We need a driverless pallet stacker for small warehouses and factories that can't keep a forklift driver busy. It carries pallets from the line to storage and puts them on a shelf by itself, indoors on flat concrete, in aisles where people also walk, with no tape or reflectors to guide it. It carries 1.5 t with the load's centre 600 mm from the fork heel, sets it down on beams at 1.8 m, and takes no more than half a minute to lift it there. Pallets are 800 x 1,200, entered from the short side, with openings 100 mm high and no boards across the bottom.

It has to pass doors 2.2 m high, and some places lie under a mezzanine of the same height, where it must lift to 1.1 m without itself growing past that. Keep it under 1.8 m long and 900 mm wide, and under 600 kg empty. I want at least 1 m/s loaded, dock plates of 3%, and 8 hours on a charge. The system is 48 V. It should charge itself at a dock, and by hand when it's flat. It has to suit ISO 3691-4, and the forks must take the ISO 2330 proof load of three times rated.

We'll build about 150 a year. It's a mid-priced machine: cost counts, but not ahead of uptime. We are a steel fabrication shop with our own machining. There is no money for dies or moulds at that number, and our tumbler only takes pieces up to 300 mm, so anything bigger gets its edges dressed by hand. Keep that work short.

**Design reasoning**

**What carries the load**

The load is 14.7 kN, 600 mm ahead of the heel. A counterbalanced truck is the first idea. Even with its front axle right under the heel it has 1,500 × 0.6 = 900 kg m to balance. Forks of 1.13 m leave 0.67 m of body, so its centre of mass sits about 0.33 m behind that axle and it must weigh 2.7 t. The limit is 600 kg, so the truck needs legs under the load.

Legs outside an 800 mm pallet, each 70 wide, make the truck over 940 mm wide, and the limit is 900. So the legs go into the pallet, under the forks. That fixes the height budget. The leg's top is at 70 mm and the lowered fork's face at 80, in an opening of 100. A solid fork doesn't fit above the leg. Each fork becomes an upside-down channel of 5 mm plate that drops over its leg, with its strength hanging down on both sides: two bars of 15 mm, 71 deep at the heel. They clear the floor by 9 and the leg's doublers by 7.

At the heel each fork sees 7,357 N × 0.608 m = 4.47 kN m. With a second moment of 1.59 million mm⁴ and 39.5 mm to the lower edge, that is 111 MPa. Three times that is 333 MPa, against 355 for S355. But the inner bar takes more than its half and may see 144, or 432 under the proof load. So the cheek plates with the inner bars, and the channels welded to them, are S460.

Each leg is a 70 x 50 x 8 box with a 12 mm doubler on each side and an 8 mm sole. A load roller bears 743 kg. Where the doublers step down, 7.3 kN × 0.63 m gives about 140 MPa. With the load 50 mm off centre, one roller bears 743 + 1,500 × 50/426 = 919 kg, so I buy the hard 950 kg grade. Only 3% is left, and the 50 mm is my assumption: the buyer has to say how far off centre the loads sit. The leg then sees about 173 MPa. The welds at heel and leg are stressed at every lift, and their fatigue life has to be worked out before release.

**Reaching 1.8 m from under a 2.2 m door**

The carriage's guide rollers stand 500 mm apart, and the upper one reaches 593 above the fork's face. In a single mast of 2.2 m the forks stop at 1.6 m, so there must be two stages. The mezzanine asks for the carriage to rise first. A central plunger of 60 mm lifts two sheaves by 600, and the chains lift the carriage by 1,200. Two side plungers of 28 mm then raise the inner mast by 720. The forks go from 80 to 2,000, and the truck stays 2,000 high until they reach 1,280.

No valve sets that sequence. I estimate 79 kg for carriage and forks, 13 for the crosshead and 101 for the inner mast. Loaded, the centre needs (2 × 1,579 + 13) × 9.81 / 2,827 mm² = 11.0 MPa and the sides 1,693 × 9.81 / 1,232 mm² = 13.5. Empty it is 0.6 against 1.5, so the order holds. At 15 MPa, less 6% friction, the side pair gives 17.4 kN against 16.6 asked. The carriage gets 19.9 kN against 15.6. A 2 kW pump at 6.2 l/min lifts at 73 and then 83 mm/s, 25 s in all. Each BL444 chain breaks at 44 kN and carries 7.7.

The load hangs 674 mm ahead of the chains, so each carriage roller bears 14.7 × 0.674 / 0.5 / 2 = 9.9 kN, or 10.1 with the carriage's own weight. On a tread of 21.5 mm that is about 680 MPa of contact pressure. The rollers are hardened 42CrMo4, and each batch is turned to its rails' measured track. The rails are S355 channel, sawn and drilled.

**One wheel that drives and steers**

Two fixed drive wheels steered by their speed difference would scrub, because the load rollers are fixed too and their axle line lies 980 mm away. One steered wheel on the centre line turns the truck about any point on the rollers' axle.

I take 2,020 kg loaded and 2% rolling resistance. The level then needs 46 N m at the 230 mm wheel, and a 3% plate 991 N × 0.115 = 114 N m. A 1.5 kW servo motor through 24:1 gives 107 rated and 310 peak, so a plate is a short overload. Steering on the spot needs about 0.8 × 4.6 kN × 0.03 m = 110 N m. A 400 W servo through 40:1 and gears of 19 and 95 teeth gives 215. A crossed-roller slewing bearing carries the drive.

The gears need their centre distance within 0.15 mm, which a welded chassis won't hold. So the drive bridge is a loose 15 mm plate. The bearing's seat and the motor's bore are milled in one set-up, and six M10 screws hold it on two welded ledges.

Braking is awkward. Empty, I put the centre of mass 184 behind the wheel and 564 high, so the truck tips at 0.33 g. A brake strong enough for the load would exceed that. I use two circuits, 5 and 11 N m. The first alone gives 5 × 24 / 0.115 = 1,043 N, or 0.20 g empty, and the second follows 0.8 s later. Above 300 kg of load both close at once: 3,340 N, 1.7 m/s², 0.44 m from 1.2 m/s if the tyre grips.

**Making it at 150 a year**

Without dies, nearly everything is laser-cut plate, bent sheet or sawn section, welded in a jig and painted. The front cover and the hood are 2 mm DC01 with corners rolled to a 140 radius, and one blank makes the hood's band and both side walls. Axles, stubs, guide rollers and sheaves are turned. The gears are hobbed and induction-hardened. Small plates that hands can reach are tumbled. Of the larger pieces, only those within reach are brushed, to a 0.5 radius; bulkhead and bay cheeks stay as cut. Motors, gearbox, cylinders, power unit, battery, drives and sensors are bought.

**Leads that move**

The mast's cable runs in an energy chain of 38 mm bend radius. The carriage's cable runs like a third chain, in a groove of the near sheave at the chains' own radius of 45, so both travel alike. The brake's lead hangs in a free bight to follow the steering.

**People nearby**

Four scanners look out below the covers, and a rubber safety edge backs them up. The mapping laser stands outside the far upright at 1.87 m. The truck creeps at 0.3 m/s with the forks above 260.

Between console and head plate a hand could reach the moving inner mast, so a 2 mm steel sheet screwed across the uprights closes that window. Its top edge is bent forward under the head plate. Body and sheet hide the floor between the legs from the console. A stop triggered there is therefore reset by a button of its own, 1,195 up in the near wall and 59 from its rear edge, where one can look in behind the mast.

**Assembly and service**

Chassis first, then wheels and scanners, the bridge, and the drive. The head plate stands on packers in front of the uprights, so the inner mast drops in from above, and the carriage after it. Chains, power unit, electrics and covers follow, and the window's sheet goes on after the console. For service the front cover comes off with 14 screws, and its hooks hold it once they are out. The battery then comes out forwards. The electrical plate reaches up behind the band and the console, so it needs the window's sheet, console and hood off as well.

**Check**

- Size: met; 1,588 of 1,800 long over bumper and tips, 804 of 900 wide, 2,000 of 2,200 high lowered.
- Mass under 600 kg: met; 450 is the budget, but my sum of the pieces is nearer 520, so the first truck gets weighed.
- Shelf at 1.8 m: height met; a pallet standing there needs the forks at 1,900, and they reach 2,000. The mast then stands 2,710 high, and the legs need free floor under the shelf, which the buyer has still to confirm.
- Lift of 1.1 m under the mezzanine: met, 1,280.
- Half a minute: 25 s by calculation, but not shown yet; the side cylinders have only 5% of force in hand, on estimated masses, so a rated lift to the top is to be tested. If it labours, the pump needs a stronger motor.
- Pallet openings: met, 80 in 100.
- 1 m/s loaded: met on straight runs with a clear view, 1.2. In tight curves, and forks first where the rear scanners' view is shut, it creeps at 0.3.
- 3% plates: torque met for short runs. The leg's sole is 12 above the floor and a crest takes 980/4 × 0.03 = 7.4; loaded clearance is to be tested.
- Finding its way without tape or reflectors: to be tested on site; the mapping laser sees 230 degrees, and less past a raised load.
- 8 hours: to be tested. 48 V × 60 Ah leaves 360 W on average. Driving loaded at 1.2 m/s takes 46 / 0.115 × 1.2 = 480 W at the tyre alone, so 8 hours of that is missed. I need the buyer's hours of driving, lifting and standing to sum the energy, and a larger battery if the average passes 360.
- Charging: met; dock pads on one side, a hand socket on the other that works with the truck switched off.
- ISO 2330: to be tested. The inner bar may see 3 × 144 = 432 MPa, against 460 for its S460. In S355 I would expect local yielding and about 0.3 mm of set at the first proof loading.
- ISO 3691-4: to be assessed. The scanners miss about 0.04 m² between the legs behind the mast. So a stop triggered from between the legs, or from close beside them, holds until someone resets it at the truck, at some cost in uptime. An arm can reach that button from the missed spot too, and the assessment has to weigh this; unless it passes, the button must move out of that reach or the spot get a sensor. Sideways stability with the load raised, on rollers only 426 apart, is to be tested.
- Braking grip: to be tested; 3,340 N is a lot to ask of one tyre. It is 0.73 of the wheel's 4.6 kN, and braking forks first lightens that wheel, so there it will slide. The scanners stop the truck more gently, with the drive at 1 m/s², which takes 1.2² / 2 = 0.72 m. Their fields must be set to the longer of the two stops, measured with full load, forks first down a 3% plate, and longer fields slow the truck in tight aisles.
- Rail wear under the carriage rollers: to be tested.
- Cost, and the hours spent on dressing edges by hand: not costed.

design.py (build123d, millimetres) builds the pieces and their assembly, and ends with product, the parts list, where each made piece names the folder of its shop programs. Its other words: bodies: what moves as one, the first standing still; joins: how the copies of a body hold; joints: a tree, each at 0 in the pose drawn; stops: copies that meet at the end of a range; couples: gears, screws, belts and cables; rolls: how it runs on the floor; cables: drawn only; order: each copy with the way it comes from, and how far; show: about six seconds of the product at work; along: threaded on before the wire is fixed; carries: the load of its use; yearly: how many are made in a year; spec: the ratings, loads, sizes and flows of such a product; drives: what moves each axis; tools: tool points with their payload; unit: two parts of one bought reducer or screw. Part 1 of 4:

FILE: design.py
"""Driverless pallet stacker, 1.5 t: one steered drive wheel and a two-stage mast with free lift.

x runs from the yellow cover to the fork tips, y across, z up. Of a pair, copy 1 is the near one (y < 0).
"""
import math

from build123d import *


SIDES = (-1, 1)
CUT = Mode.SUBTRACT
UP, DOWN, FRONT, REAR = (0, 0, 1), (0, 0, -1), (-1, 0, 0), (1, 0, 0)
CLEAR = {3: 3.4, 4: 4.5, 5: 5.5, 6: 6.6, 8: 9, 10: 11, 12: 13.5, 16: 17.5}  # clearance holes by thread
EDGE_R = 0.5  # cut edges that a hand meets are brushed round before painting

# ---- body ----
HALF, BACK, CORNER, SKIN = 380, 336, 140, 2
DECK, SLOPE_RUN = 1338, 148  # the console rises at 45 degrees
BAND_TOP = DECK - SLOPE_RUN
INSIDE = HALF - SKIN
SEAM_X, SEAM_Z, SEAM_GAP, HEM = 176, 1134, 1, 108
SKIN_HOLE = 6.5  # wide for M5, so that the seams can be set
JOG_X, JOG_Z = 162, 134
COVER_SIDE_SCREWS = [(164, 1121), (164, 592), (164, 357), (150, 124)]
HOOD_SIDE_SCREWS = [(191, 1124), (191, 620), (176, 124)]
FRONT_SCREW_Y, BAND_SCREW_Z, TRAY_SCREW_Z, FOOT_SCREW_Y, FOOT_SCREW_Z = 96, 1147, 592, 155, 130
COVER_TOP_SCREW_Z = COVER_SIDE_SCREWS[0][1]
LAMP_Y, LAMP_Z, LAMP_W, LAMP_H = 180, 1161, 96, 24
STRIP_Z, STRIP_H, STRIP_FROM, STRIP_ARC = 1167, 11, 12, 63
GRILLE_X, GRILLE_Z, GRILLE_PITCH, GRILLE_SLOTS = 157, 1271, 6.5, (32, 27, 22, 16, 10, 5)
PORT_X, PORT_Z, PORT_W, PORT_H, PORT_SCREW, PORT_T = 203, 541, 50, 28, 22, 4
CAP_W, CAP_H = 46, 18  # the charging socket's cap
DOCK_L, DOCK_H, DOCK_T, DOCK_SUNK, PAD_L, PAD_H, PAD_Z = 120, 130, 10, 5, 100, 30, 44  # dock contacts on the far wall
ISOLATOR_X, SERVICE_X, ISOLATOR_Z, ISOLATOR_W, ISOLATOR_DEEP = 277, 215, 1195, 56, 48  # in the far wall, clear of carriage and load
BRACKET_TOP, HOOK_Y, HOOK_W, HOOK_H, HOOK_SHELF, HOOK_LAP = 152, 170, 30, 40, 28, 8  # the cover's hooks
SCREEN_S, SCREEN_W, SCREEN_H, SCREEN_CUT = 105, 284, 182, (256, 160)  # _S: measured up the slope
SCREEN_SCREWS = [(s, y) for s in (-60, 60) for y in (-135, 135)]
STOP_Y, BUTTON_Y, BUTTON_S, PANEL_HOLE = 308, 213, 121, 22.3
CARD_SLOTS = [(34, 241), (58, 159)]
AERIAL_X, AERIAL_Y, KEY_X = 196, 322, 203
CONSOLE_SCREW_Z, CONSOLE_SCREW_YS, DECK_PAD_T, DECK_PAD_W, DECK_PAD_H = 1322, (-120, 0, 120), 6, 36, 18
BEARER_T, BEARER_FRONT, REST_T = 4, 42, 5  # under the console
SKIRT_T, SKIRT_TOP, SKIRT_FRONT, SKIRT_LOW, SKIRT_KINK = 4, 82, 42, 12, 220
BUMPER_Z, BUMPER_H, BUMPER_OUT, BUMPER_SEAM = 62, 22, 22, 10
BUMPER_SCREW_Z, BUMPER_SCREW_Y, BUMPER_SCREW_X, BUMPER_LEAD_Y = 66, 60, 290, -108

# ---- legs ----
LEG_Y, LEG_W, LEG_H, LEG_WALL, LEG_TOP = 213, 70, 50, 8, 70
LEG_FROM, LEG_TO, LEG_END = 60, 1064, 1158
DOUBLER_T, DOUBLER_FROM, DOUBLER_TO, DOUBLER_HEEL = 12, 250, 810, 430  # full height as far as its heel
SOLE_FROM, SOLE_TO, SOLE_NOSE, SOLE_T = 170, 960, 24, LEG_TOP - LEG_H - SKIRT_LOW  # under the leg
HOUSING_T, HOUSING_FROM = 8, 1003
ROLLER_X, ROLLER_D, ROLLER_W, AXLE_D, SHIM_T = 1108, 76, 66, 20, 1.5
LEG_BEARING, SEAT_PRESS, ROLLER_HUB = (20, 47, 14), 0.02, 58  # 6204 in an N7 seat

# ---- chassis inside the covers ----
BASE_T = 10
BASE_TOP = LEG_TOP + BASE_T
CROSS_X, CROSS_W, CROSS_WALL, CROSS_HALF = 292, 60, 5, LEG_Y - LEG_W / 2 - DOUBLER_T
CHEEK_T, CHEEK_FRONT, CHEEK_FOOT, TRAY_Z, TRAY_T = 6, 20, 80, 610, 5  # the cheek's foot stands back, out of the scanners' view
TRAY_GAP, LEDGE_W, LEDGE_T = 2, 18, 10
BRIDGE_Z, BRIDGE_T, SEAT_DEEP, SEAT_LEAD = 316, 15, 3, 0.5
BRIDGE_TOP, BRIDGE_BACK, BRIDGE_HALF, BRIDGE_GAP = BRIDGE_Z + BRIDGE_T, 254, 214, 2  # the gap lets it slide in under the bulkhead
BRIDGE_BOLT_XS, BRIDGE_BOLT_Y, BRIDGE_LEDGE_W, BRIDGE_LEDGE_T = (48, 128, 208), 198, 42, 15
GUARD_T, GUARD_HALF, GUARD_LOW, GUARD_SCREW_Y, GUARD_TAP = 3, 160, 126, 70, 11
LOW_SWITCH_Y, LOW_SWITCH_Z, LOW_SWITCH_GAP = -149, 290, 3  # it sees the carriage's cheek while the forks are under 260
BULKHEAD_T, BULKHEAD_TOP = 4, 1333
WING_Z, WING_T, POST_T, BRACKET_T, STAY_Z = 170, 10, 5, 5, 1095
POST_Y = INSIDE - POST_T
CASTER_X, CASTER_Y, CASTER_D, CASTER_TRAIL, CASTER_BOLT, CASTER_T = 180, 312, 75, 20, 30, 8
CASTER_TRAVEL, CASTER_WELL = 10, 112
SCANNER_X, SCANNER_Y, SCANNER_BOLT, SCANNER_LEAD_Y = 78, 302, 18, 248
REAR_SCANNER_X, REAR_LEAD_X = 298, 308  # the rear pair look along both sides and under the carried forks
PUMP_X, PUMP_Y, PUMP_BOLT, PUMP_FOOT = 200, 298, (87, 30), 8
FAN_Y, FAN_Z, FAN_BOLT = 298, 1190, 35.75
REAR_MID = (HEM + DECK - SKIN) / 2
TRAY_BOLT_XS, TRAY_BOLT_Y = (26, 208), 213
BATTERY_X, BATTERY_SIZE, BATTERY_BOLT = 116, (200, 380, 260), (70, 201)

# ---- mast ----
HEIGHT, MAST_X0, MAST_HALF = 2000, 228, 230
OUTER_W, OUTER_H, OUTER_WALL = 130, 40, 8
MAST_X = MAST_X0 + OUTER_W / 2
BULKHEAD_X, BAY_HALF = MAST_X0 - BULKHEAD_T, MAST_HALF - CHEEK_T
HEAD_T, HEAD_H, PACKER_T, PACKER_W = 10, 143, 10, 30  # the packers leave a finger's 25 between head plate and inner mast
PANE_FOOT, PANE_TOP, PANE_HALF = DECK + 4, HEIGHT - HEAD_H - 2, MAST_HALF - 5  # the sheet that closes the mast's window
PANE_SCREW_Y, PANE_SCREW_ZS = 197, (1360, 1598, 1836)  # beside the mast rollers' track
INNER_W, INNER_H, INNER_WALL, INNER_HALF, INNER_FOOT, INNER_TOP = 100, 40, 12, 203, 85, 1990  # nested inner mast
INNER_GAP = INNER_HALF - INNER_H
TIE_X, TIE_T, TIE_H, TIE_ZS = MAST_X - INNER_W / 2, 10, 100, (350, 560, 750, 940, 1872)
TIE_BACK, FOOT_STOP_T = TIE_X + TIE_T, 10
SHIELD_T, SHIELD_FOOT, SHIELD_HOLE = 2, TIE_ZS[3] + TIE_H, 8  # ties and shields pass the deck's edge as one flush wall, 7 from it
DECK_EDGE = MAST_X0 + DECK_PAD_T + SKIN
TRACK_PLAY = 0.7  # each batch of rollers is turned to its rails' measured track, less this
MAST_ROLLER_ZS, MAST_ROLLER_D, MAST_ROLLER_W = (145, 1200), OUTER_W - 2 * OUTER_WALL - TRACK_PLAY, 15.5
FORK_ROLLER_ZS, FORK_ROLLER_D, FORK_ROLLER_W = (55, 555), INNER_W - 2 * INNER_WALL - TRACK_PLAY, 26  # above the fork's face; 10.1 kN each at rated load
MAST_BEARING, FORK_BEARING = (35, 62, 14), (35, 62, 20)  # 6007 and 3007
ROLLER_OFF, ROLLER_BEVEL = 2, 4  # from the web, so that the tread clears the root radius
STUB_SEAT, STUB_SPIGOT, STUB_SHOULDER, STUB_WELD = 35, 25, 45, 3
PLUG_D, PLUG_PITCH, PLUG_L, PLUG_KEY, PLUG_TAP, PLUG_DRILL, KEY_WAY, THRUST_PLAY = 20, 1.5, 10, 6, 11, 13.5, 7.5, 0.3  # side-thrust plugs, set through the stubs
FREE_LIFT, MAST_LIFT = 1200, 720  # together they lift the forks from 80 to 2000
FORK_LOW, FORK_Z = 80, 910
RAISED = FORK_Z - FORK_LOW
OVERTRAVEL_Z = FORK_LOW + FREE_LIFT + FORK_ROLLER_ZS[1] + FORK_ROLLER_D / 2 + 18  # a back-up, 10 beyond the cylinder's own stop

# ---- hydraulics and chains ----
RAM_X, RAM_D, RAM_BARREL, RAM_FOOT, RAM_HEAD, RAM_BOLT_Y = 317, 60, 78, 92, 792, 56
SADDLE_Z, SADDLE_T, SADDLE_HALF = 640, 20, 82
WEB_T, WEB_DEEP, WEB_TOE, WEB_INSET = 10, 85, 15, 15
SADDLE_TOP = SADDLE_Z + SADDLE_T
JACK_X, JACK_Y, JACK_D, JACK_BARREL, JACK_HEAD, JACK_BOLT = 282, 116, 28, 42, 920, (35, 13)
EAR_Z, EAR_T, STUD_L, UNION_H = 960, 20, 20, 18
CHAIN_Y, CHAIN_R, CHAIN_D, SHEAVE_W, SHEAVE_RIM = 62.5, 45, 12, 35, 94  # the rim passes the shield's top edge with 25
FEED_Y, FEED_D, FEED_GROOVE, FEED_RIM = 40, 6, 6.5, 11  # the carriage's cable runs beside the near chain, in a groove of the sheave
SHEAVE_Z = 846 + RAISED / 2
SHEAVE_BEARING = (30, 62, 16)  # 6206
YOKE_D, YOKE_FLAT, YOKE_SPIGOT, SPIGOT_L = 70, 20, 40, 36  # the spigot bears the whole load on one chain
KEEPER_T, KEEPER_W, KEEPER_GAP, KEEPER_BOLT, KEEPER_TAP = 3, 50, 2, 7.5, 11
LUG_Z, LUG_T = 15, 15
ANCHOR_TOP, ANCHOR_END, ANCHOR_PIN, ANCHOR_FINGER, ANCHOR_SLOT = 55, 6, 5.09, 4.1, 4.4  # clevis for a leaf chain BL444, ISO 4347 LH0844
NAV_X, NAV_Y, NAV_Z, SHELF_T = 308, 265, 1870, 6  # the laser stands outside the far upright and sees 230 degrees, 150 past a raised load
CONDUIT_W, CONDUIT_WALL, CONDUIT_FOOT = 25, 3, 1300
CONDUIT_Y = MAST_HALF + CONDUIT_W / 2

# ---- carriage; heights count from the fork's face ----
HEEL_X, HEEL_T, BEAM_W, BEAM_H, BEAM_WALL, BEAM_HALF, BEAM_LOW, CAP_T = 436, 8, 50, 80, 6, 328, -62, 8
BEAM_BACK = HEEL_X - HEEL_T
BEAM_FRONT = BEAM_BACK - BEAM_W
FORK_W, FORK_T, FORK_BEND, FORK_DEEP, FORK_SHALLOW = 148, 5, 10, 61, 36
FORK_TAPER, FORK_END, FORK_TIP, NOSE_R, HORN_T = 780, 1410, 1566, 32, 25
WINDOW_L, WINDOW_W = 64, 76  # centred on the load roller
BACKREST_H, BACKREST_HALF = 200, 215
RIB_T, CARRIAGE_TOP, TOP_BAR_T, TOP_BAR_H = 15, 408, 20, 50
CARRIAGE_BACK = BEAM_FRONT + TOP_BAR_T  # the top bar's front lies in line with the beam's, clear of the saddle and the chains
RIB_DEEP, RIB_HEEL = 71, 500  # bars and channel are deepest at the heel, and share one lower edge
RIB_TAPER, RIB_END, RIB_TOE = 880, 1340, 10  # the bars run out past the window to a toe on that edge
TAIL_X, TAIL_PLAY = 390, 0.5  # the channel's walls run on through the heel plate and end under the beam, clear of the height encoder
SLOT_END, SLOT_SHORT, SLOT_LOW, SLOT_R = 870, 520, 20, 4  # as far as here the inner and the outer bar rise through the channel's corners to the fork's face
CHEEK_X, CHEEK_EAR = MAST_X - 30, 72  # the cheek's front edge, and the width of its ear for the upper roller
RIB_IN, RIB_OUT = LEG_Y - FORK_W / 2 + FORK_T, LEG_Y + FORK_W / 2 - FORK_T - RIB_T
EYE_Z, HEEL_EYE_Z, HUB_Y, HUB_BOLT_Y = -FORK_T - HORN_T / 2, -32, -60, 40
DUCT_D, DUCT_WALL, DUCT_R, DUCT_ANGLE, DUCT_TURN_X = 8, 1, 24, 25, 1340  # the tube for a tip's lead
DUCT_Y, DUCT_Z = RIB_IN - DUCT_D / 2, -FORK_T - DUCT_D / 2

# ---- steered drive ----
STEER_X, WHEEL_D, WHEEL_W, WHEEL_PCD = 128, 230, 75, 75
AXLE_Z = WHEEL_D / 2
SPUR_RATIO, BEVEL_RATIO, LAY_Y = 4, 6, 62
MODULE, RING_TEETH, PINION_TEETH, BACKLASH = 2.5, 95, 19, 0.2
PINION_Y = -MODULE * (RING_TEETH + PINION_TEETH) / 2
RING_Z, RING_T, RING_BORE = 269, 19, 95
SLEW_Z, SLEW_H, SLEW_RACE, SLEW_D = RING_Z + RING_T, 28, 172, 230
MOTOR_Z, SLEW_TOP, SEAT_D = SLEW_Z + SLEW_H, BRIDGE_Z + SEAT_DEEP, SLEW_D + 0.15  # the seat holds the centre distance within 0.15
STEER_RANGE, STEER_STOP, GROOVE_R, GROOVE_W, GROOVE_DEEP = 100, 110, 103, 13, 6
STOP_PIN_D, STOP_PIN_L, SWITCH_GAP = 12, 35, 1
PINION_W, PINION_L, PINION_HUB, PINION_BORE, KEY_W, KEY_TOP = 21, 43, 36, 20, 6, 12.8
PINION_Z, CASE_RIM_Z = RING_Z - (PINION_W - RING_T) / 2, RING_Z - 5  # the pinion's teeth pass 4 above the case's rim
SHAFT_SHOULDER, SHAFT_TAP, WASHER_D, WASHER_T = 25, 16, 28, 3
STEER_BOLT, MOTOR_BOLT, STEER_PILOT, PILOT_PLAY = 35, 46, 60, 0.04


def polar(r, degrees):
    return (r * math.cos(math.radians(degrees)), r * math.sin(math.radians(degrees)))


def corners(a, b, x=0, y=0):
    return [(x + i * a, y + j * b) for i in SIDES for j in SIDES]


RING_BOLTS = [polar(75, a) for a in (30, 150, 210, 270, 330)]  # the missing sixth clocks the stack
SLEW_BOLTS = [polar(GROOVE_R, s * a) for s in SIDES for a in (40, 62, 118, 140)]
WHEEL_BOLTS = [polar(WHEEL_PCD / 2, 90 + 72 * k) for k in range(5)]
JIG_HOLES = [(s * STEER_BOLT, STEER_BOLT - PINION_Y) for s in SIDES]
LEDGE_BOLTS = [(x - STEER_X, s * BRIDGE_BOLT_Y) for s in SIDES for x in BRIDGE_BOLT_XS]

# ---- electrics ----
PANEL_T, PANEL_OFF, PANEL_HALF, PANEL_LOW, PANEL_TOP = 5, 10, 218, 890, 1296
PANEL_X = BULKHEAD_X - PANEL_OFF - PANEL_T
PANEL_BOLTS = [(y, z) for y in (-184, 184) for z in (900, 1286)]
DIN_Z, DIN_L, DIN_BOLTS = 1080, 420, (-200, 0, 200)
BOARD_Y, BOARD_Z, BOARD_W, BOARD_H, BOARD_T, BOARD_BOLT, BOARD_OFF = 118, 1210, 140, 90, 1.6, (65, 40), 7
EAR_OUT, UNIT_EAR, SOCKET_OUT = 7, 5, 10
UNITS = {  # screwed by their ears: face x, y, z, width, height, depth, sockets
    "Main fuse": (PANEL_X, 178, 962, 32, 76, 34, 1),
    "Drive fuses": (PANEL_X, 128, 962, 52, 76, 50, 2),
    "Main contactor": (PANEL_X, 66, 962, 56, 76, 70, 2),
    "Pump controller": (PANEL_X, -32, 962, 124, 76, 48, 3),
    "Converter": (PANEL_X, -150, 962, 96, 76, 44, 2),
    "Navigation controller": (PANEL_X, -84, 1209, 220, 132, 50, 8),
    "Traction drive": (BULKHEAD_X, 162, 450, 104, 160, 50, 4),
    "Steering drive": (280, -MAST_HALF, 450, 96, 130, 36, 4),  # on the near upright
}
MODULES = {  # clipped to the 35 mm top-hat rail: y, width, height, depth, sockets
    "Safety relay": (152, 112, 96, 90, 12),
    "Precharge relay": (85, 18, 84, 66, 2),
    "Breakers": (47, 54, 84, 66, 4),
    "Charge contactor": (0, 36, 84, 66, 3),
    "Terminal blocks": (-60, 80, 56, 44, 5),
    "Network switch": (-136, 68, 96, 78, 6),
    "Radio client": (-190, 36, 96, 78, 2),
}
LOOP_R = 38  # the energy chain's bend, 6.3 diameters of the cable in it
WIRE_Y, WIRE_Z, WIRE_HOLE = FEED_Y + 2 * LOOP_R, 876, 28  # in the bulkhead, for the mast's cable
WIRE_X, LEAD_HOLE, BUMPER_HOLE = (MAST_X0 + TIE_X) / 2, 20, 10
GLAND_D, GLAND_PITCH, GLAND_THREAD, GLAND_H = 12, 1.5, 8, 20
HOSE_CLIP, CABLE_CLIP, FEED_CLIP, CLIP_TAB, CLIP_BOLT = (12, 20), (6, WIRE_X - MAST_X0), (FEED_D, BEAM_FRONT - RAM_X - CHAIN_R), 2, 15  # bore, height
HOSE_CLIP_AT, MOTOR_CLIP_AT, ENCODER_CLIP_AT, BRAKE_CLIP_AT, MAST_CLIP_Z = (160, 160), (205, 90), (110, 123), (100, 194), 815
BIGHT_X, BIGHT_Z, BIGHT_R = 20, 470, 45  # the brake's lead hangs in a bight: 335 of it lie free between clip and brake
TIE_CLIP_Z, FEED_CLIP_Z = 85, 60
LOOP_Z = MAST_CLIP_Z - MAST_LIFT / 2 - LOOP_R - 42  # the energy chain's loop rises half the mast's stroke, and its bend then ends 42 under the clip
ENCODER_Y, ENCODER_BOLT, ENCODER_W, ENCODER_H = 106, 36, 60, 48  # draw-wire encoder
BOARD_PLUGS = {"supply": (-52, -32), "link": (-30, -32), "valve": (-8, -32), "speaker": (12, -32), "fan": (32, -32), "pressure": (52, -32),
               "far lamp": (-45, 32), "far strip": (-15, 32), "near strip": (15, 32), "near lamp": (45, 32)}


# ================= modelling helpers =================

def block(x0, x1, y0, y1, z0, z1, mode=Mode.ADD):
    with Locations(((x0 + x1) / 2, (y0 + y1) / 2, (z0 + z1) / 2)):
        Box(abs(x1 - x0), abs(y1 - y0), abs(z1 - z0), mode=mode)


def at(point, way=UP):
    """A place whose z axis points along way."""
    return Location(Plane(point, z_dir=way))


def rod(start, way, d, length, mode=Mode.ADD):
    with Locations(at(start, way)):
        Cylinder(d / 2, length, align=(Align.CENTER, Align.CENTER, Align.MIN), mode=mode)


def disc(d, z0, z1, x=0, y=0, mode=Mode.ADD):
    rod((x, y, z0), UP, d, z1 - z0, mode)


def holes(points, d):
    with Locations(*points):
        Circle(d / 2, mode=CUT)


def window(x0, x1, y0, y1, r, mode=CUT):
    with Locations(((x0 + x1) / 2, (y0 + y1) / 2)):
        RectangleRounded(abs(x1 - x0), abs(y1 - y0), r, mode=mode)


def outline(points, mode=Mode.ADD):
    """A polygon in the open sketch; a third number rounds that corner."""
    face = Face(Wire.make_polygon([p[:2] for p in points]))
    for x, y, r in (p for p in points if len(p) == 3):
        face = face.fillet_2d(r, [face.vertices().sort_by_distance((x, y, 0))[0]])
    add(face if face.normal_at().Z > 0 else -face, mode=mode)


def mirrored(half):
    """A whole outline from its half at y > 0."""
    return [*half, *[(p[0], -p[1], *p[2:]) for p in half[::-1]]]


def turned(profile):
    """Revolves (radius, z) points about the z axis."""
    with BuildSketch(Plane.XZ) as section:
        outline(profile)
    revolve(section.sketch, Axis.Z)


def sleeve(bore, d, z0, z1, edge=0.5):
    """A ring with a lead-in on every edge."""
    a, b = bore / 2, d / 2
    turned([(a + edge, z0), (b - edge, z0), (b, z0 + edge), (b, z1 - edge), (b - edge, z1), (a + edge, z1), (a, z1 - edge), (a, z0 + edge)])


def wrapped(side_view, thickness):
    """Sheet rolled to the body's plan and trimmed to an (x, z) outline, its edges square to the sheet."""
    with BuildLine() as plan:
        FilletPolyline((BACK + 10, -HALF), (0, -HALF), (0, HALF), (BACK + 10, HALF), radius=CORNER)
    with BuildSketch(Plane.XZ.offset(-2 * HALF)) as trim:
        outline(side_view)
    prism = Solid.extrude(trim.sketch.face(), (0, -4 * HALF, 0))
    skin = Shell([f for e in plan.edges() for f in prism.intersect(Face.extrude(e, (0, 0, HEIGHT))).faces()])
    outward = skin.faces().sort_by(Axis.X)[0].normal_at().X < 0
    add(Solid.thicken(skin, -thickness if outward else thickness))


def round_cut_edges(sheet, r):
    """Rounds the rims of both sides of a sheet piece, but for its round holes; with r = 0 they stay as the laser leaves them."""
    if r:
        rest, edges = list(sheet.faces().sort_by(SortBy.AREA)), []
        for _ in SIDES:
            side = [rest.pop()]  # the largest face, and all that run on from it through the bends
            for face in side:
                for edge in face.edges():
                    edges.append(edge)
                    onward = [f for f in rest if edge in f.edges() and f.normal_at(edge @ 0.5).dot(face.normal_at(edge @ 0.5)) > 0.999]
                    side += onward
                    rest = [f for f in rest if f not in onward]
        fillet([e for e in edges if edges.count(e) == 1 and not e.is_closed], r)


def body_plan(inset, back):
    return mirrored([(inset, HALF - inset, CORNER - inset), (back, HALF - inset)])


def gear_outline(teeth):
    """Involute teeth of 20 degrees, the first on +x."""
    pitch = MODULE * teeth / 2
    base, tip, root = pitch * math.cos(math.radians(20)), pitch + MODULE, pitch - 1.25 * MODULE
    involute = lambda r: math.degrees(math.tan(a := math.acos(min(base / r, 1))) - a)
    half = lambda r: 90 / teeth - math.degrees(BACKLASH / 2 / pitch) + involute(pitch) - involute(r)
    radii = (root, (root + pitch) / 2, pitch, pitch + MODULE / 2, tip)
    edges = []
    for k in range(teeth):
        a = 360 * k / teeth
        rise, fall = [polar(r, a - half(r)) for r in radii], [polar(r, a + half(r)) for r in radii[::-1]]
        edges += [Edge.make_spline([Vector(p) for p in rise]), Edge.make_three_point_arc(rise[-1], polar(tip, a), fall[0]), Edge.make_spline([Vector(p) for p in fall]),
                  Edge.make_three_point_arc(fall[-1], polar(root, a + 180 / teeth), polar(root, a + 360 / teeth - half(root)))]
    return Face(Wire(edges))


def lying(z, t=0, side=1, x=0, y=0):
    """Places a plate drawn in plan; side -1 turns it over onto the near side."""
    return Pos(x, y, z) if side > 0 else Pos(x, -y, z + t) * Rot(180, 0, 0)


def upright(y, t, side=1, z=0):
    """Places a plate drawn in (x, z), from y to y + t on that side."""
    return Pos(0, y + t if side > 0 else -y, z) * Rot(90, 0, 0)


def across(x, y=0, z=0):
    """Places a plate drawn in (y, z), its front face at x."""
    return Pos(x, y, z) * Location(Plane.YZ)


def facing(x, y, z):
    """Places a unit on a wall, its z axis toward the cover."""
    return Location(Plane((x, y, z), x_dir=(0, -1, 0), z_dir=FRONT))


SLOPE = Plane((0, 0, BAND_TOP), x_dir=(1, 0, 1), z_dir=(-1, 0, 1))  # the console's face: x up the slope


def on_slope(s, y, lift=0):
    return Location(SLOPE) * Pos(s, y, lift)


def at_corner(side, degrees):
    """On the axis of a round corner, x pointing that far round from straight ahead."""
    return Pos(CORNER, side * (HALF - CORNER), 0) * Rot(0, 0, 180 - side * degrees)


def ears(name):
    """A unit's screw holes about its middle."""
    w, h = UNITS[name][3:5]
    if name == "Navigation controller":
        return corners(w / 2 + EAR_OUT, h / 2 - 12)
    return corners(w / 2 - 30, h / 2 + EAR_OUT) if w > 90 else [(0, s * (h / 2 + EAR_OUT)) for s in SIDES]


def unit_holes(face_x):
    return [(y - u, z + v) for name, (x, y, z, *_) in UNITS.items() if x == face_x for u, v in ears(name)]


# ================= chassis: S355, welded in a jig =================

def box_section(w, h, wall, length):
    with BuildSketch() as section:
        RectangleRounded(w, h, wall + 1)
        RectangleRounded(w - 2 * wall, h - 2 * wall, 1, mode=CUT)
    extrude(section.sketch, length)


def channel(w, h, wall, length):
    with BuildSketch() as section:
        Rectangle(w, h, align=(Align.CENTER, Align.MIN))
        with Locations((0, wall)):
            Rectangle(w - 2 * wall, h, align=(Align.CENTER, Align.MIN), mode=CUT)
    extrude(section.sketch, length)


def round_sawn_ends(section):
    levels = section.edges().group_by(Axis.Z)
    fillet(levels[0] + levels[-1], EDGE_R)


def make_leg():
    with BuildPart() as p:
        box_section(LEG_W, LEG_H, LEG_WALL, LEG_TO - LEG_FROM)
        round_sawn_ends(p.part)
    return p.part


def make_leg_doubler():
    with BuildPart() as p:
        with BuildSketch():
            outline([(DOUBLER_FROM, SKIRT_LOW), (DOUBLER_TO, SKIRT_LOW, 4), (DOUBLER_TO, LEG_TOP - 10, 4), (DOUBLER_HEEL + 50, LEG_TOP - 10, 40), (DOUBLER_HEEL, LEG_TOP, 40), (DOUBLER_FROM, LEG_TOP)])
        extrude(amount=DOUBLER_T)
    return p.part


def make_leg_sole():  # the leg's lower flange; both ends run out in a taper
    with BuildPart() as p:
        with BuildSketch():
            outline(mirrored([(SOLE_FROM, SOLE_NOSE / 2, 8), (DOUBLER_FROM, LEG_W / 2), (DOUBLER_TO, LEG_W / 2), (SOLE_TO, SOLE_NOSE / 2, 8)]))
        extrude(amount=SOLE_T)
    return p.part


def make_roller_cheek():
    low = LEG_TOP - LEG_H
    with BuildPart() as p:
        with BuildSketch():
            outline([(HOUSING_FROM, low - 2), (ROLLER_X - 45, low - 2), (ROLLER_X - 10, 9, 20), (ROLLER_X + 10, 9, 20), (LEG_END, low - 2), (LEG_END, LEG_TOP), (HOUSING_FROM, LEG_TOP - 2, 3)])
            holes([(ROLLER_X, ROLLER_D / 2)], AXLE_D)
        extrude(amount=HOUSING_T)
    return p.part


def make_leg_end():
    with BuildPart() as p:
        with BuildSketch():
            Rectangle(LEG_W, LEG_H, align=(Align.CENTER, Align.MAX))
        extrude(amount=HOUSING_T)
    return p.part


def make_cross_tube():  # ties the legs under the cylinder feet
    with BuildPart() as p:
        box_section(LEG_H, CROSS_W, CROSS_WALL, 2 * CROSS_HALF)
        for s in SIDES:
            rod((0, CROSS_W / 2, CROSS_HALF + ENCODER_Y + s * ENCODER_BOLT), (0, -1, 0), 4, CROSS_WALL, CUT)
    return p.part


def make_base_plate(edge=EDGE_R):  # where it ends over a leg, the weld's toe is ground to a run-out
    inset, well, leg = SKIRT_T, WHEEL_D / 2 + 13, LEG_W / 2 - 6
    with BuildPart() as p:
        with BuildSketch():
            outline(mirrored([(STEER_X + well, well, 100), (inset, well), (inset, HALF - inset, CORNER - inset), (BACK, HALF - inset), (BACK, LEG_Y + leg, 5),
                              (MAST_X0 + OUTER_W + 8, LEG_Y + leg, 5), (MAST_X0 + OUTER_W + 8, LEG_Y - leg, 5), (BACK - 4, LEG_Y - leg, 5)]))
            for s in SIDES:
                holes([(CASTER_X, s * CASTER_Y)], CASTER_WELL)
                holes([(JACK_X + JACK_BOLT[0], s * JACK_Y + k * JACK_BOLT[1]) for k in SIDES], 8)
            holes([(HOSE_CLIP_AT[0], HOSE_CLIP_AT[1] - CLIP_BOLT)], 4)
        extrude(amount=BASE_T)
        round_cut_edges(p.part, edge)
    return p.part


def bumper_screw_spots():
    """On the body's outline: point and inward direction."""
    return [((0, s * BUMPER_SCREW_Y, BUMPER_SCREW_Z), REAR) for s in SIDES] + [((BUMPER_SCREW_X, s * HALF, BUMPER_SCREW_Z), (0, -s, 0)) for s in SIDES]


def make_skirt(edge=EDGE_R):
    with BuildPart() as p:
        wrapped([(-5, SKIRT_FRONT), (20, SKIRT_FRONT), (SKIRT_KINK, SKIRT_LOW), (BACK, SKIRT_LOW), (BACK, SKIRT_TOP), (-5, SKIRT_TOP)], SKIRT_T)
        for s in SIDES:
            block(-1, SKIRT_T + 1, s * 115, s * 168, 0, BUMPER_Z - 4, CUT)
        for point, way in bumper_screw_spots():
            rod(point, way, CLEAR[4], SKIRT_T, CUT)
        rod((0, BUMPER_LEAD_Y, BUMPER_Z + 9), REAR, BUMPER_HOLE, SKIRT_T, CUT)
        round_cut_edges(p.part, edge)
    return p.part


def make_outer_rail():
    with BuildPart() as p:
        channel(OUTER_W, OUTER_H, OUTER_WALL, HEIGHT - BASE_TOP)
        round_sawn_ends(p.part)
        x, _, z = UNITS["Steering drive"][:3]
        for u, v in ears("Steering drive"):
            rod((x + u - MAST_X, 0, z + v - BASE_TOP), (0, 1, 0), 4, OUTER_WALL, CUT)
        for z in PANE_SCREW_ZS:  # through both flanges, so that one piece serves both sides
            rod((-OUTER_W / 2, MAST_HALF - PANE_SCREW_Y, z - BASE_TOP), REAR, 5, OUTER_W, CUT)
    return p.part


def make_head_plate(edge=EDGE_R):
    with BuildPart() as p:
        with BuildSketch():
            Rectangle(2 * MAST_HALF, HEAD_H, align=(Align.CENTER, Align.MAX))
        extrude(amount=HEAD_T)
        round_cut_edges(p.part, edge)
    return p.part


def make_head_packer():
    with BuildPart() as p:
        with BuildSketch():
            Rectangle(PACKER_W, HEAD_H, align=(Align.CENTER, Align.MAX))
        extrude(amount=PACKER_T)
    return p.part


def make_bay_cheek():
    with BuildPart() as p:
        with BuildSketch():
            outline([(CHEEK_FOOT, BASE_TOP), (MAST_X0, BASE_TOP), (MAST_X0, TRAY_Z), (CHEEK_FRONT, TRAY_Z, 8), (CHEEK_FRONT, HEM + 6, 8), (CHEEK_FOOT, HEM + 6, 12)])
            window(50, 190, WING_Z + 25, BRIDGE_Z - 20, 20)
            window(50, 190, BRIDGE_TOP + 25, TRAY_Z - 42, 20)
        extrude(amount=CHEEK_T)
    return p.part


def make_tray_ledge():  # the battery tray slides in on it
    with BuildPart() as p:
        with BuildSketch():
            window(TRAY_BOLT_XS[0] - 10, TRAY_BOLT_XS[1] + 10, BAY_HALF - LEDGE_W, BAY_HALF, 2, Mode.ADD)
            holes([(x, TRAY_BOLT_Y) for x in TRAY_BOLT_XS], 5)
        extrude(amount=LEDGE_T)
    return p.part


def make_bridge_ledge():  # welded in the jig, level with its twin; the drive bridge is screwed onto it
    with BuildPart() as p:
        with BuildSketch():
            window(BRIDGE_BOLT_XS[0] - 18, BRIDGE_BOLT_XS[-1] + 18, BAY_HALF - BRIDGE_LEDGE_W, BAY_HALF, 2, Mode.ADD)
            holes([(x, BRIDGE_BOLT_Y) for x in BRIDGE_BOLT_XS], 10)
        extrude(amount=BRIDGE_LEDGE_T)
    return p.part


def make_drive_bridge():  # about the steering axis; a loose plate that butts on the uprights, its seat and the motor's bore cut in one set-up
    front, back = 5 - STEER_X, MAST_X0 - STEER_X
    with BuildPart() as p:
        with BuildSketch():
            outline(mirrored([(front, BRIDGE_HALF, 5), (back, BRIDGE_HALF), (back, 150), (BRIDGE_BACK - STEER_X, 110, 10)]))
            holes([(0, 0)], SLEW_RACE + 4)
            holes([(0, PINION_Y)], STEER_PILOT)
            holes(SLEW_BOLTS + JIG_HOLES, CLEAR[8])
            holes(LEDGE_BOLTS, CLEAR[10])
            holes(corners(STEER_BOLT, STEER_BOLT, y=PINION_Y), 6)
            holes([(0, GROOVE_R)], 8)  # home switch
        extrude(amount=BRIDGE_T)
        disc(SEAT_D, 0, SEAT_DEEP, mode=CUT)
        with Locations((0, 0, SEAT_LEAD / 2)):
            Cone(SEAT_D / 2 + SEAT_LEAD, SEAT_D / 2, SEAT_LEAD, mode=CUT)
        for s in SIDES:
            for d, depth in ((5, GUARD_TAP), (4.2, GUARD_TAP + 2)):
                rod((BRIDGE_BACK - STEER_X, s * GUARD_SCREW_Y, BRIDGE_T / 2), FRONT, d, depth, CUT)
    return p.part


def make_gear_guard():  # shuts the ring gear off from the mast's side
    with BuildPart() as p:
        with BuildSketch():
            window(-GUARD_HALF, GUARD_HALF, GUARD_LOW, BRIDGE_TOP + 4, 8, Mode.ADD)
            holes([(s * GUARD_SCREW_Y, BRIDGE_Z + BRIDGE_T / 2) for s in SIDES], CLEAR[5])
            holes([(LOW_SWITCH_Y, LOW_SWITCH_Z)], 12)
        extrude(amount=GUARD_T)
    return p.part


def make_window_guard(edge=EDGE_R):  # closes the mast's window above the console; its top edge is bent forward under the head plate
    back, lip = MAST_X0, MAST_X0 - PACKER_T - HEAD_T
    with BuildPart() as p:
        with BuildSketch(Plane.XZ):
            outline([(back, PANE_FOOT), (back, PANE_TOP, 2 * SKIN), (lip, PANE_TOP), (lip, PANE_TOP - SKIN), (back - SKIN, PANE_TOP - SKIN, SKIN), (back - SKIN, PANE_FOOT)])
        extrude(amount=PANE_HALF, both=True)
        for s in SIDES:
            for z in PANE_SCREW_ZS:
                rod((back - SKIN, s * PANE_SCREW_Y, z), REAR, CLEAR[5], SKIN, CUT)
        round_cut_edges(p.part, edge)
    return p.part


def make_bulkhead():
    low = BRIDGE_TOP + BRIDGE_GAP
    with BuildPart() as p:
        with BuildSketch():
            outline([(-BAY_HALF, low), (BAY_HALF, low), (BAY_HALF, BULKHEAD_TOP), (-BAY_HALF, BULKHEAD_TOP)])
            window(-160, 160, PANEL_LOW + 40, PANEL_TOP - 40, 20)  # the electrical plate sheds its heat here
            holes([*PANEL_BOLTS, (CLIP_BOLT - WIRE_Y, MAST_CLIP_Z)], 4)
            holes(unit_holes(BULKHEAD_X), 4)
            holes([(-WIRE_Y, WIRE_Z)], WIRE_HOLE)
        extrude(amount=BULKHEAD_T)
    return p.part


def make_deck_pad():  # on the bulkhead, welded at its two ends; the console's flange is screwed to it
    with BuildPart() as p:
        with BuildSketch():
            RectangleRounded(DECK_PAD_W, DECK_PAD_H, 2)
            holes([(0, 0)], 4)
        extrude(amount=DECK_PAD_T)
    return p.part


def make_wing_plate():  # carries caster, scanner and power unit
    inset = HALF - POST_Y
    with BuildPart() as p:
        with BuildSketch():
            outline([(inset, MAST_HALF), (BACK - 8, MAST_HALF), (BACK - 8, POST_Y), (inset, POST_Y, CORNER - inset)])
            holes(corners(CASTER_BOLT, CASTER_BOLT, CASTER_X, CASTER_Y) + corners(*PUMP_BOLT, PUMP_X, PUMP_Y), 8)
            holes([(x + s * SCANNER_BOLT, SCANNER_Y) for x in (SCANNER_X, REAR_SCANNER_X) for s in SIDES], CLEAR[4])
            holes([(x, SCANNER_LEAD_Y) for x in (SCANNER_X, REAR_LEAD_X)], LEAD_HOLE)
        extrude(amount=WING_T)
    return p.part


def make_seam_post():  # backs the seam between cover and side wall
    left, right, wide = CORNER + 2, 204, PORT_X + PORT_W / 2 + 12
    with BuildPart() as p:
        with BuildSketch():
            outline([(left, HEM + 4), (right, HEM + 4), (right, PORT_Z - 70), (wide, PORT_Z - 36), (wide, PORT_Z + 36), (right, PORT_Z + 70), (right, SEAM_Z + 6), (left, SEAM_Z + 6)])
            window(PORT_X - PORT_W / 2, PORT_X + PORT_W / 2, PORT_Z - PORT_H / 2, PORT_Z + PORT_H / 2, 3)
            holes(COVER_SIDE_SCREWS + HOOD_SIDE_SCREWS, 5)
            holes([(PORT_X, PORT_Z + s * PORT_SCREW) for s in SIDES], 4)
        extrude(amount=POST_T)
    return p.part


def make_post_stay():
    with BuildPart() as p:
        with BuildSketch():
            outline([(MAST_X0 + 10, MAST_HALF), (MAST_X0 + 70, MAST_HALF), (200, POST_Y), (150, POST_Y)])
        extrude(amount=POST_T)
    return p.part


def make_console_bearer():  # the console lies on its upper edge
    shift, under = SKIN * math.sqrt(2), DECK - SKIN
    low = BAND_TOP + BEARER_FRONT - shift - 14
    with BuildPart() as p:
        with BuildSketch():
            outline([(BEARER_FRONT, low), (MAST_X0 + 30, low), (MAST_X0 + 30, under), (under - BAND_TOP + shift, under, 6), (BEARER_FRONT, low + 14)])
            window(150, MAST_X0 - 16, low + 28, under - 28, 12)
        extrude(amount=BEARER_T)
    return p.part


def make_stop_rest():  # backs the console round a stop button, drawn on the slope
    with BuildPart() as p:
        with BuildSketch():
            outline([(BUTTON_S - 42, MAST_HALF + BEARER_T), (BUTTON_S + 76, MAST_HALF + BEARER_T), (BUTTON_S + 76, STOP_Y + 34, 8), (BUTTON_S - 42, STOP_Y + 34, 8)])
            window(BUTTON_S - 19, BUTTON_S + 58, STOP_Y - 18, STOP_Y + 18, 8)
        extrude(amount=REST_T)
    return p.part


def make_rear_panel(edge=EDGE_R):  # alike at both ends, so that one piece serves both sides
    half, vent = DECK - SKIN - REAR_MID, FAN_Z - REAR_MID
    with BuildPart() as p:
        with BuildSketch():
            outline([(BACK, MAST_HALF), (BACK, INSIDE, 2 * SKIN), (BACK - 24, INSIDE), (BACK - 24, INSIDE - SKIN), (BACK - SKIN, INSIDE - SKIN, SKIN), (BACK - SKIN, MAST_HALF)])
        extrude(amount=half, both=True)
        with BuildSketch(Plane.YZ.offset(BACK)):
            for z in (-vent, vent):
                with Locations((FAN_Y, z)), GridLocations(0, 10, 1, 6):
                    SlotOverall(58, 5)
                with Locations(*corners(FAN_BOLT, FAN_BOLT, FAN_Y, z)):
                    Circle(CLEAR[4] / 2)
        extrude(amount=-SKIN, mode=CUT)
        round_cut_edges(p.part, edge)
    return p.part


BRACKET_L = BAY_HALF - FOOT_SCREW_Y + 12


def make_cover_bracket():  # stands out from the bay cheek above the scanners' plane; the cover's lower hook rests on it. Two holes, so that it serves both sides
    t, low, back = BRACKET_T, HEM + 6, CHEEK_FRONT + 40
    with BuildPart() as p:
        with BuildSketch(Plane.XZ):
            outline([(SKIN, low), (SKIN, BRACKET_TOP, 2 * t), (back, BRACKET_TOP), (back, BRACKET_TOP - t), (SKIN + t, BRACKET_TOP - t, t), (SKIN + t, low)])
        extrude(amount=BRACKET_L / 2, both=True)
        for s in SIDES:
            rod((SKIN, s * (BAY_HALF - BRACKET_L / 2 - FOOT_SCREW_Y), FOOT_SCREW_Z), REAR, 5, t, CUT)
    return p.part


def make_laser_shelf():  # about the laser's axis; the notch lets its cable up from the conduit
    wall, half = MAST_HALF - NAV_Y, CONDUIT_W / 2 - CONDUIT_WALL
    with BuildPart() as p:
        with BuildSketch():
            outline([(-32, wall), (32, wall), (32, 32, 6), (-32, 32, 6)])
            window(-half, half, wall - 10, wall + CONDUIT_W - CONDUIT_WALL, 3)
            holes([(s * SCANNER_BOLT, 0) for s in SIDES], CLEAR[4])
        extrude(amount=SHELF_T)
    return p.part


def make_laser_conduit():
    with BuildPart() as p:
        box_section(CONDUIT_W, CONDUIT_W, CONDUIT_WALL, NAV_Z - CONDUIT_FOOT)
    return p.part


# ================= inner mast =================

def make_inner_rail():
    with BuildPart() as p:
        channel(INNER_W, INNER_H, INNER_WALL, INNER_TOP - INNER_FOOT)
        round_sawn_ends(p.part)
        for z in MAST_ROLLER_ZS:
            rod((0, 0, z - INNER_FOOT), (0, 1, 0), STUB_SPIGOT, INNER_WALL, CUT)
        rod((0, 0, OVERTRAVEL_Z - INNER_FOOT), (0, 1, 0), 10, INNER_WALL, CUT)
    return p.part


def make_mast_tie():
    with BuildPart() as p:
        with BuildSketch():
            Rectangle(2 * INNER_GAP, TIE_H, align=(Align.CENTER, Align.MIN))
            holes([(-FEED_Y - CLIP_BOLT, TIE_CLIP_Z)], 4)
        extrude(amount=TIE_T)
    return p.part


def make_tie_shield():  # shuts the gap between two ties; stitch-welded from behind
    with BuildPart() as p:
        with BuildSketch():
            Rectangle(2 * INNER_GAP, TIE_ZS[2] - TIE_ZS[1] - TIE_H, align=(Align.CENTER, Align.MIN))
        extrude(amount=SHIELD_T)
    return p.part


def make_mast_shield(edge=EDGE_R):  # goes on up to the deck's level; its holes pass the console's screws, and no finger
    with BuildPart() as p:
        with BuildSketch():
            Rectangle(2 * INNER_GAP, DECK - SHIELD_FOOT, align=(Align.CENTER, Align.MIN))
            holes([(y, CONSOLE_SCREW_Z - SHIELD_FOOT) for y in CONSOLE_SCREW_YS], SHIELD_HOLE)
        extrude(amount=SHIELD_T)
        round_cut_edges(p.part, edge)
    return p.part


def make_foot_stop():  # the lower carriage roller lands on it
    with BuildPart() as p:
        with BuildSketch():
            Rectangle(INNER_W - 2 * INNER_WALL - 20, INNER_H - INNER_WALL, align=(Align.CENTER, Align.MIN))
        extrude(amount=FOOT_STOP_T)
    return p.part


def make_saddle():  # lies between its webs; holds the free-lift cylinder, and the fixed ends of the chains and of the carriage's cable
    with BuildPart() as p:
        with BuildSketch():
            outline(mirrored([(TIE_BACK, SADDLE_HALF), (TIE_BACK + WEB_DEEP, SADDLE_HALF)]))
            with Locations((RAM_X, 0)):
                Circle(RAM_BARREL / 2 + 13)
            holes([(RAM_X, 0)], RAM_BARREL + 0.6)
            holes([(RAM_X - CHAIN_R, s * CHAIN_Y) for s in SIDES], CLEAR[12])
            holes([(RAM_X, s * RAM_BOLT_Y) for s in SIDES], 8)
            holes([(RAM_X - CHAIN_R, -FEED_Y)], GLAND_D)
        extrude(amount=SADDLE_T)
    return p.part


def make_saddle_web(edge=EDGE_R):  # spans three ties, so that the saddle's 1.8 kN m reach them on a lever of 400
    low, top, toe, deep = TIE_ZS[0] + WEB_INSET, TIE_ZS[2] + TIE_H - WEB_INSET, TIE_BACK + WEB_TOE, TIE_BACK + WEB_DEEP
    with BuildPart() as p:
        with BuildSketch():
            outline([(TIE_BACK, low), (toe, low), (deep, SADDLE_Z - 50, 40), (deep, SADDLE_TOP + 10, 15), (RAM_X - 12, SADDLE_TOP + 55, 80), (toe, top), (TIE_BACK, top)])
        extrude(amount=WEB_T)
        round_cut_edges(p.part, edge)
    return p.part

def make_rod_ear():
    with BuildPart() as p:
        with BuildSketch():
            outline(mirrored([(TIE_BACK - JACK_X, 21), (22, 21, 12)]))
            holes([(0, 0)], CLEAR[16])
        extrude(amount=EAR_T)
    return p.part


# The stubs are welded in their holes from behind and ground flush; those of the carriage also get a fillet round the shoulder.
MAST_STUB = (INNER_WALL, MAST_HALF - OUTER_WALL - ROLLER_OFF - MAST_ROLLER_W - INNER_HALF, MAST_ROLLER_W)  # spigot, shoulder, seat
FORK_STUB = (RIB_T, INNER_HALF - INNER_WALL - ROLLER_OFF - FORK_ROLLER_W - RIB_IN - RIB_T, FORK_ROLLER_W)


def stub_profile(spigot, shoulder, seat):
    a, b, c, top = STUB_SPIGOT / 2 - 0.05, STUB_SHOULDER / 2, (STUB_SEAT + SEAT_PRESS) / 2, shoulder + seat
    return [(0, -spigot), (a - STUB_WELD, -spigot), (a, STUB_WELD - spigot), (a, 0), (b, 0), (b, shoulder), (c, shoulder), (c, top - 1), (c - 1, top), (0, top)]


def stub(spigot, shoulder, seat):
    """Its end is tapped for the thrust plug, which a key reaches from behind."""
    top = shoulder + seat
    turned(stub_profile(spigot, shoulder, seat))
    disc(PLUG_D, top - PLUG_TAP, top, mode=CUT)
    disc(PLUG_D - PLUG_PITCH, top - PLUG_DRILL, top, mode=CUT)
    disc(KEY_WAY, -spigot, top, mode=CUT)


def make_mast_stub():
    with BuildPart() as p:
        stub(*MAST_STUB)
    return p.part


def make_carriage_stub():
    with BuildPart() as p:
        stub(*FORK_STUB)
    return p.part


MAST_TYRE, FORK_TYRE = (MAST_ROLLER_D, MAST_ROLLER_W, MAST_BEARING), (FORK_ROLLER_D, FORK_ROLLER_W, FORK_BEARING)


def tyre_profile(d, width, bearing):
    """A guide roller: the lip, the bearing's N7 seat, the tread, and the bevel toward the web."""
    seat, r = (bearing[1] - SEAT_PRESS) / 2, d / 2
    return [(seat - 3, width), (seat - 3, bearing[2]), (seat, bearing[2]), (seat, 0.5), (seat + 0.5, 0), (r - 0.5, 0), (r, 0.5), (r, width - ROLLER_BEVEL), (r - ROLLER_BEVEL, width)]


def make_mast_roller():
    with BuildPart() as p:
        turned(tyre_profile(*MAST_TYRE))
    return p.part


def make_carriage_roller():
    with BuildPart() as p:
        turned(tyre_profile(*FORK_TYRE))
    return p.part


PLUG_EDGE = 1


def make_thrust_plug():  # slides on the greased web and takes the side load; set with thread locker
    r = PLUG_D / 2
    with BuildPart() as p:
        turned([(0, 0), (r - PLUG_EDGE, 0), (r, PLUG_EDGE), (r, PLUG_L - PLUG_EDGE), (r - PLUG_EDGE, PLUG_L), (0, PLUG_L)])
        hexagon(PLUG_KEY, 0, PLUG_L, CUT)
    return p.part


YOKE_SHOULDER = CHAIN_Y - SHEAVE_W / 2
YOKE_GROOVE = CHAIN_Y + SHEAVE_W / 2 + 0.2
SHEAVE_SPACER = SHEAVE_W - 2 * SHEAVE_BEARING[2]
YOKE_END = YOKE_GROOVE + 6


def yoke_profile():
    """One half, from the middle outward, with a DIN 471 groove."""
    seat = SHEAVE_BEARING[0] / 2 - 0.01  # the standing rings slide on
    return [(YOKE_D / 2, YOKE_SHOULDER - 5), (seat + 4, YOKE_SHOULDER - 1), (seat + 4, YOKE_SHOULDER), (seat, YOKE_SHOULDER), (seat, YOKE_GROOVE), (14.3, YOKE_GROOVE),
            (14.3, YOKE_GROOVE + 1.6), (seat, YOKE_GROOVE + 1.6), (seat, YOKE_END - 1), (seat - 1, YOKE_END), (0, YOKE_END)]


def make_crosshead():  # its flat, toward -y, sits on the plunger
    half = yoke_profile()
    with BuildPart() as p:
        turned([*[(r, -z) for r, z in half[::-1]], *half])
        block(-YOKE_D, YOKE_D, -YOKE_D, -YOKE_FLAT, -YOKE_END, YOKE_END, CUT)
        rod((0, -YOKE_FLAT, 0), (0, 1, 0), YOKE_SPIGOT, SPIGOT_L + 2, CUT)
        rod((0, 0, 0), REAR, 8, YOKE_D, CUT)
        for x, z in corners(KEEPER_BOLT, YOKE_END):
            for d, depth in ((5, KEEPER_TAP), (4.2, KEEPER_TAP + 2)):
                rod((x, 0, z), (0, 0, -z), d, depth, CUT)
    return p.part


KEEPER_TOP = CHAIN_R + CHAIN_D / 2 + KEEPER_GAP


def make_chain_keeper():  # bridges both sheaves: a slack chain lifts 2, and the flanges stand 8 high
    t, low = KEEPER_T, -14
    with BuildPart() as p:
        with BuildSketch(Plane.YZ):
            half = [(YOKE_END + t, KEEPER_TOP + t, 2 * t), (YOKE_END + t, low), (YOKE_END, low), (YOKE_END, KEEPER_TOP, t)]
            outline([*half, *[(-y, *rest) for y, *rest in half[::-1]]])
        extrude(amount=KEEPER_W / 2, both=True)
        for s in SIDES:
            rod((s * KEEPER_BOLT, -YOKE_END - t, 0), (0, 1, 0), CLEAR[5], 2 * (YOKE_END + t), CUT)
    return p.part


def sheave_profile():
    """One half, from the middle outward: the rib between the bearings, a seat, a flange, the tread."""
    seat, rib, half, tread = (SHEAVE_BEARING[1] - SEAT_PRESS) / 2, SHEAVE_W / 2 - SHEAVE_BEARING[2], SHEAVE_W / 2, CHAIN_R - CHAIN_D / 2
    return [(seat - 3, rib), (seat, rib), (seat, half - 0.5), (seat + 0.5, half), (SHEAVE_RIM / 2 - 1, half), (SHEAVE_RIM / 2, half - 1), (SHEAVE_RIM / 2, half - 5), (tread, half - 5)]


def feed_rim_profile():
    """The inner side, from the bearing's seat outward: a rim that reaches over the crosshead, and the cable's groove in it."""
    bore, r, floor, end = YOKE_D / 2 + 2, SHEAVE_RIM / 2, CHAIN_R - FEED_D / 2, -SHEAVE_W / 2 - FEED_RIM
    low, high = (FEED_Y - CHAIN_Y + s * FEED_GROOVE / 2 for s in SIDES)
    return [(bore, -SHEAVE_W / 2), (bore, end + 0.5), (bore + 0.5, end), (r - 1, end), (r, end + 1), (r, low), (floor, low), (floor, high), (r, high)]


def make_sheave():
    half = sheave_profile()
    inner = [(r, -z) for r, z in half]
    with BuildPart() as p:
        turned([*half[::-1], *inner[:4], *feed_rim_profile(), *inner[-2:]])
    return p.part


def make_sheave_spacer():
    with BuildPart() as p:
        with BuildSketch():
            Circle(SHEAVE_BEARING[0] / 2 + 4.5)
            holes([(0, 0)], SHEAVE_BEARING[0] + 0.5)
        extrude(amount=SHEAVE_SPACER)
    return p.part


# ================= carriage and forks =================

NECK_X, TONGUE_HALF = BACK + 4, FORK_W / 2 - FORK_T - RIB_T - 0.5


def duct_path():
    """The far fork's conduit in plan: through the heel plate, beside the inner bar, over it into the channel's corner, and in to the tip's eye."""
    run, corner, end = 1 / math.tan(math.radians(DUCT_ANGLE)), RIB_IN + RIB_T - DUCT_D / 2, LEG_Y - DUCT_D
    enter = SLOT_END - DUCT_D
    return [(BEAM_BACK - 4, DUCT_Y), (enter - (corner - DUCT_Y) * run, DUCT_Y), (enter, corner), (DUCT_TURN_X, corner), (DUCT_TURN_X + (end - corner) * run, end)]


def rib_run(high_to, down_at):
    """The bar inside a fork, from under the beam to its toe and back; between high_to and down_at its top sinks under the channel's corner."""
    low = -FORK_DEEP + (FORK_DEEP - FORK_SHALLOW) * (RIB_END - FORK_TAPER) / (FORK_END - FORK_TAPER)
    top = -FORK_T - FORK_BEND
    return [(BEAM_FRONT - 30, -RIB_DEEP, 15), (RIB_HEEL, -RIB_DEEP), (FORK_TAPER, -FORK_DEEP), (RIB_END, low), (RIB_END, low + RIB_TOE), (RIB_TAPER, top),
            (down_at, top, SLOT_R), (high_to, 0), (BEAM_FRONT, 0)]


def make_carriage_cheek(edge=EDGE_R):  # upright and inner fork bar in one plate; its jaw holds the beam, and the heel plate closes the jaw
    jaw, ear, top = BEAM_H + 0.5, CHEEK_X + CHEEK_EAR, FORK_ROLLER_ZS[1] + 32
    with BuildPart() as p:
        with BuildSketch():
            outline([(CHEEK_X, 20, 10), (NECK_X, 10, 25), (NECK_X, -RIB_DEEP, 15), *rib_run(SLOT_END - 70, SLOT_END - 45)[1:], (BEAM_FRONT, jaw), (BEAM_BACK, jaw), (BEAM_BACK, BACKREST_H - 10),
                     (CARRIAGE_BACK, BACKREST_H + 60), (CARRIAGE_BACK, CARRIAGE_TOP), (ear, CARRIAGE_TOP, 25), (ear, top, 35), (CHEEK_X, top, 28)])
            holes([(MAST_X, z) for z in FORK_ROLLER_ZS], STUB_SPIGOT)
        extrude(amount=RIB_T)
        round_cut_edges(p.part, edge)
    return p.part


def make_fork_rib(edge=EDGE_R):
    with BuildPart() as p:
        with BuildSketch():
            outline([*rib_run(SLOT_SHORT - SLOT_R, SLOT_SHORT - SLOT_R), (BEAM_FRONT, BEAM_H - 14), (BEAM_FRONT - 30, BEAM_H - 24, 8)])
        extrude(amount=RIB_T)
        round_cut_edges(p.part, edge)
    return p.part


def make_fork_beam():
    middle = BEAM_HALF - CAP_T
    with BuildPart() as p:
        box_section(BEAM_H, BEAM_W, BEAM_WALL, 2 * middle)
        for s in SIDES:
            rod((-BEAM_H / 2, 0, middle + HUB_Y + s * HUB_BOLT_Y), REAR, 4, BEAM_WALL, CUT)
        rod((FEED_CLIP_Z - BEAM_H / 2, -BEAM_W / 2, middle - FEED_Y + CLIP_BOLT), (0, 1, 0), 4, BEAM_WALL, CUT)
    return p.part


def make_beam_cap():
    with BuildPart() as p:
        with BuildSketch():
            outline([(BEAM_FRONT, BEAM_LOW, 6), (BEAM_BACK, BEAM_LOW), (BEAM_BACK, BEAM_H), (BEAM_FRONT, BEAM_H, 6)])
        extrude(amount=CAP_T)
    return p.part


def make_heel_plate(edge=EDGE_R):  # its sloping shoulders rise to a load backrest
    with BuildPart() as p:
        with BuildSketch():
            outline([(s * y, *rest) for s in SIDES for y, *rest in ((BEAM_HALF, BEAM_LOW, 4), (BEAM_HALF, BEAM_H), (BACKREST_HALF, BACKREST_H, 15))[::s]])
            window(15 - RIB_IN, RIB_IN - 15, BEAM_H + 15, BACKREST_H - 35, 20)
            for s in SIDES:
                with Locations((s * LEG_Y, 0)):
                    Rectangle(FORK_W - 2 * FORK_T, BEAM_H, align=(Align.CENTER, Align.MAX), mode=CUT)
                with Locations((s * LEG_Y, TAIL_PLAY - SLOT_LOW)):
                    Rectangle(FORK_W + 2 * TAIL_PLAY, BEAM_H, align=(Align.CENTER, Align.MAX), mode=CUT)
                with Locations((s * RIB_IN, DUCT_Z)):
                    SlotOverall(2 * DUCT_D + 0.5, DUCT_D + 0.5, mode=CUT)
            holes([(0, HEEL_EYE_Z)], 12)
        extrude(amount=HEEL_T)
        round_cut_edges(p.part, edge)
    return p.part


def make_top_bar():
    with BuildPart() as p:
        with BuildSketch():
            Rectangle(2 * RIB_IN, TOP_BAR_H, align=(Align.CENTER, Align.MAX))
        extrude(amount=TOP_BAR_T)
    return p.part


def make_chain_lug():
    with BuildPart() as p:
        with BuildSketch():
            outline(mirrored([(-17, 17, 8), (BEAM_FRONT - RAM_X - CHAIN_R, 17)]))
            holes([(0, 0)], CLEAR[12])
        extrude(amount=LUG_T)
    return p.part
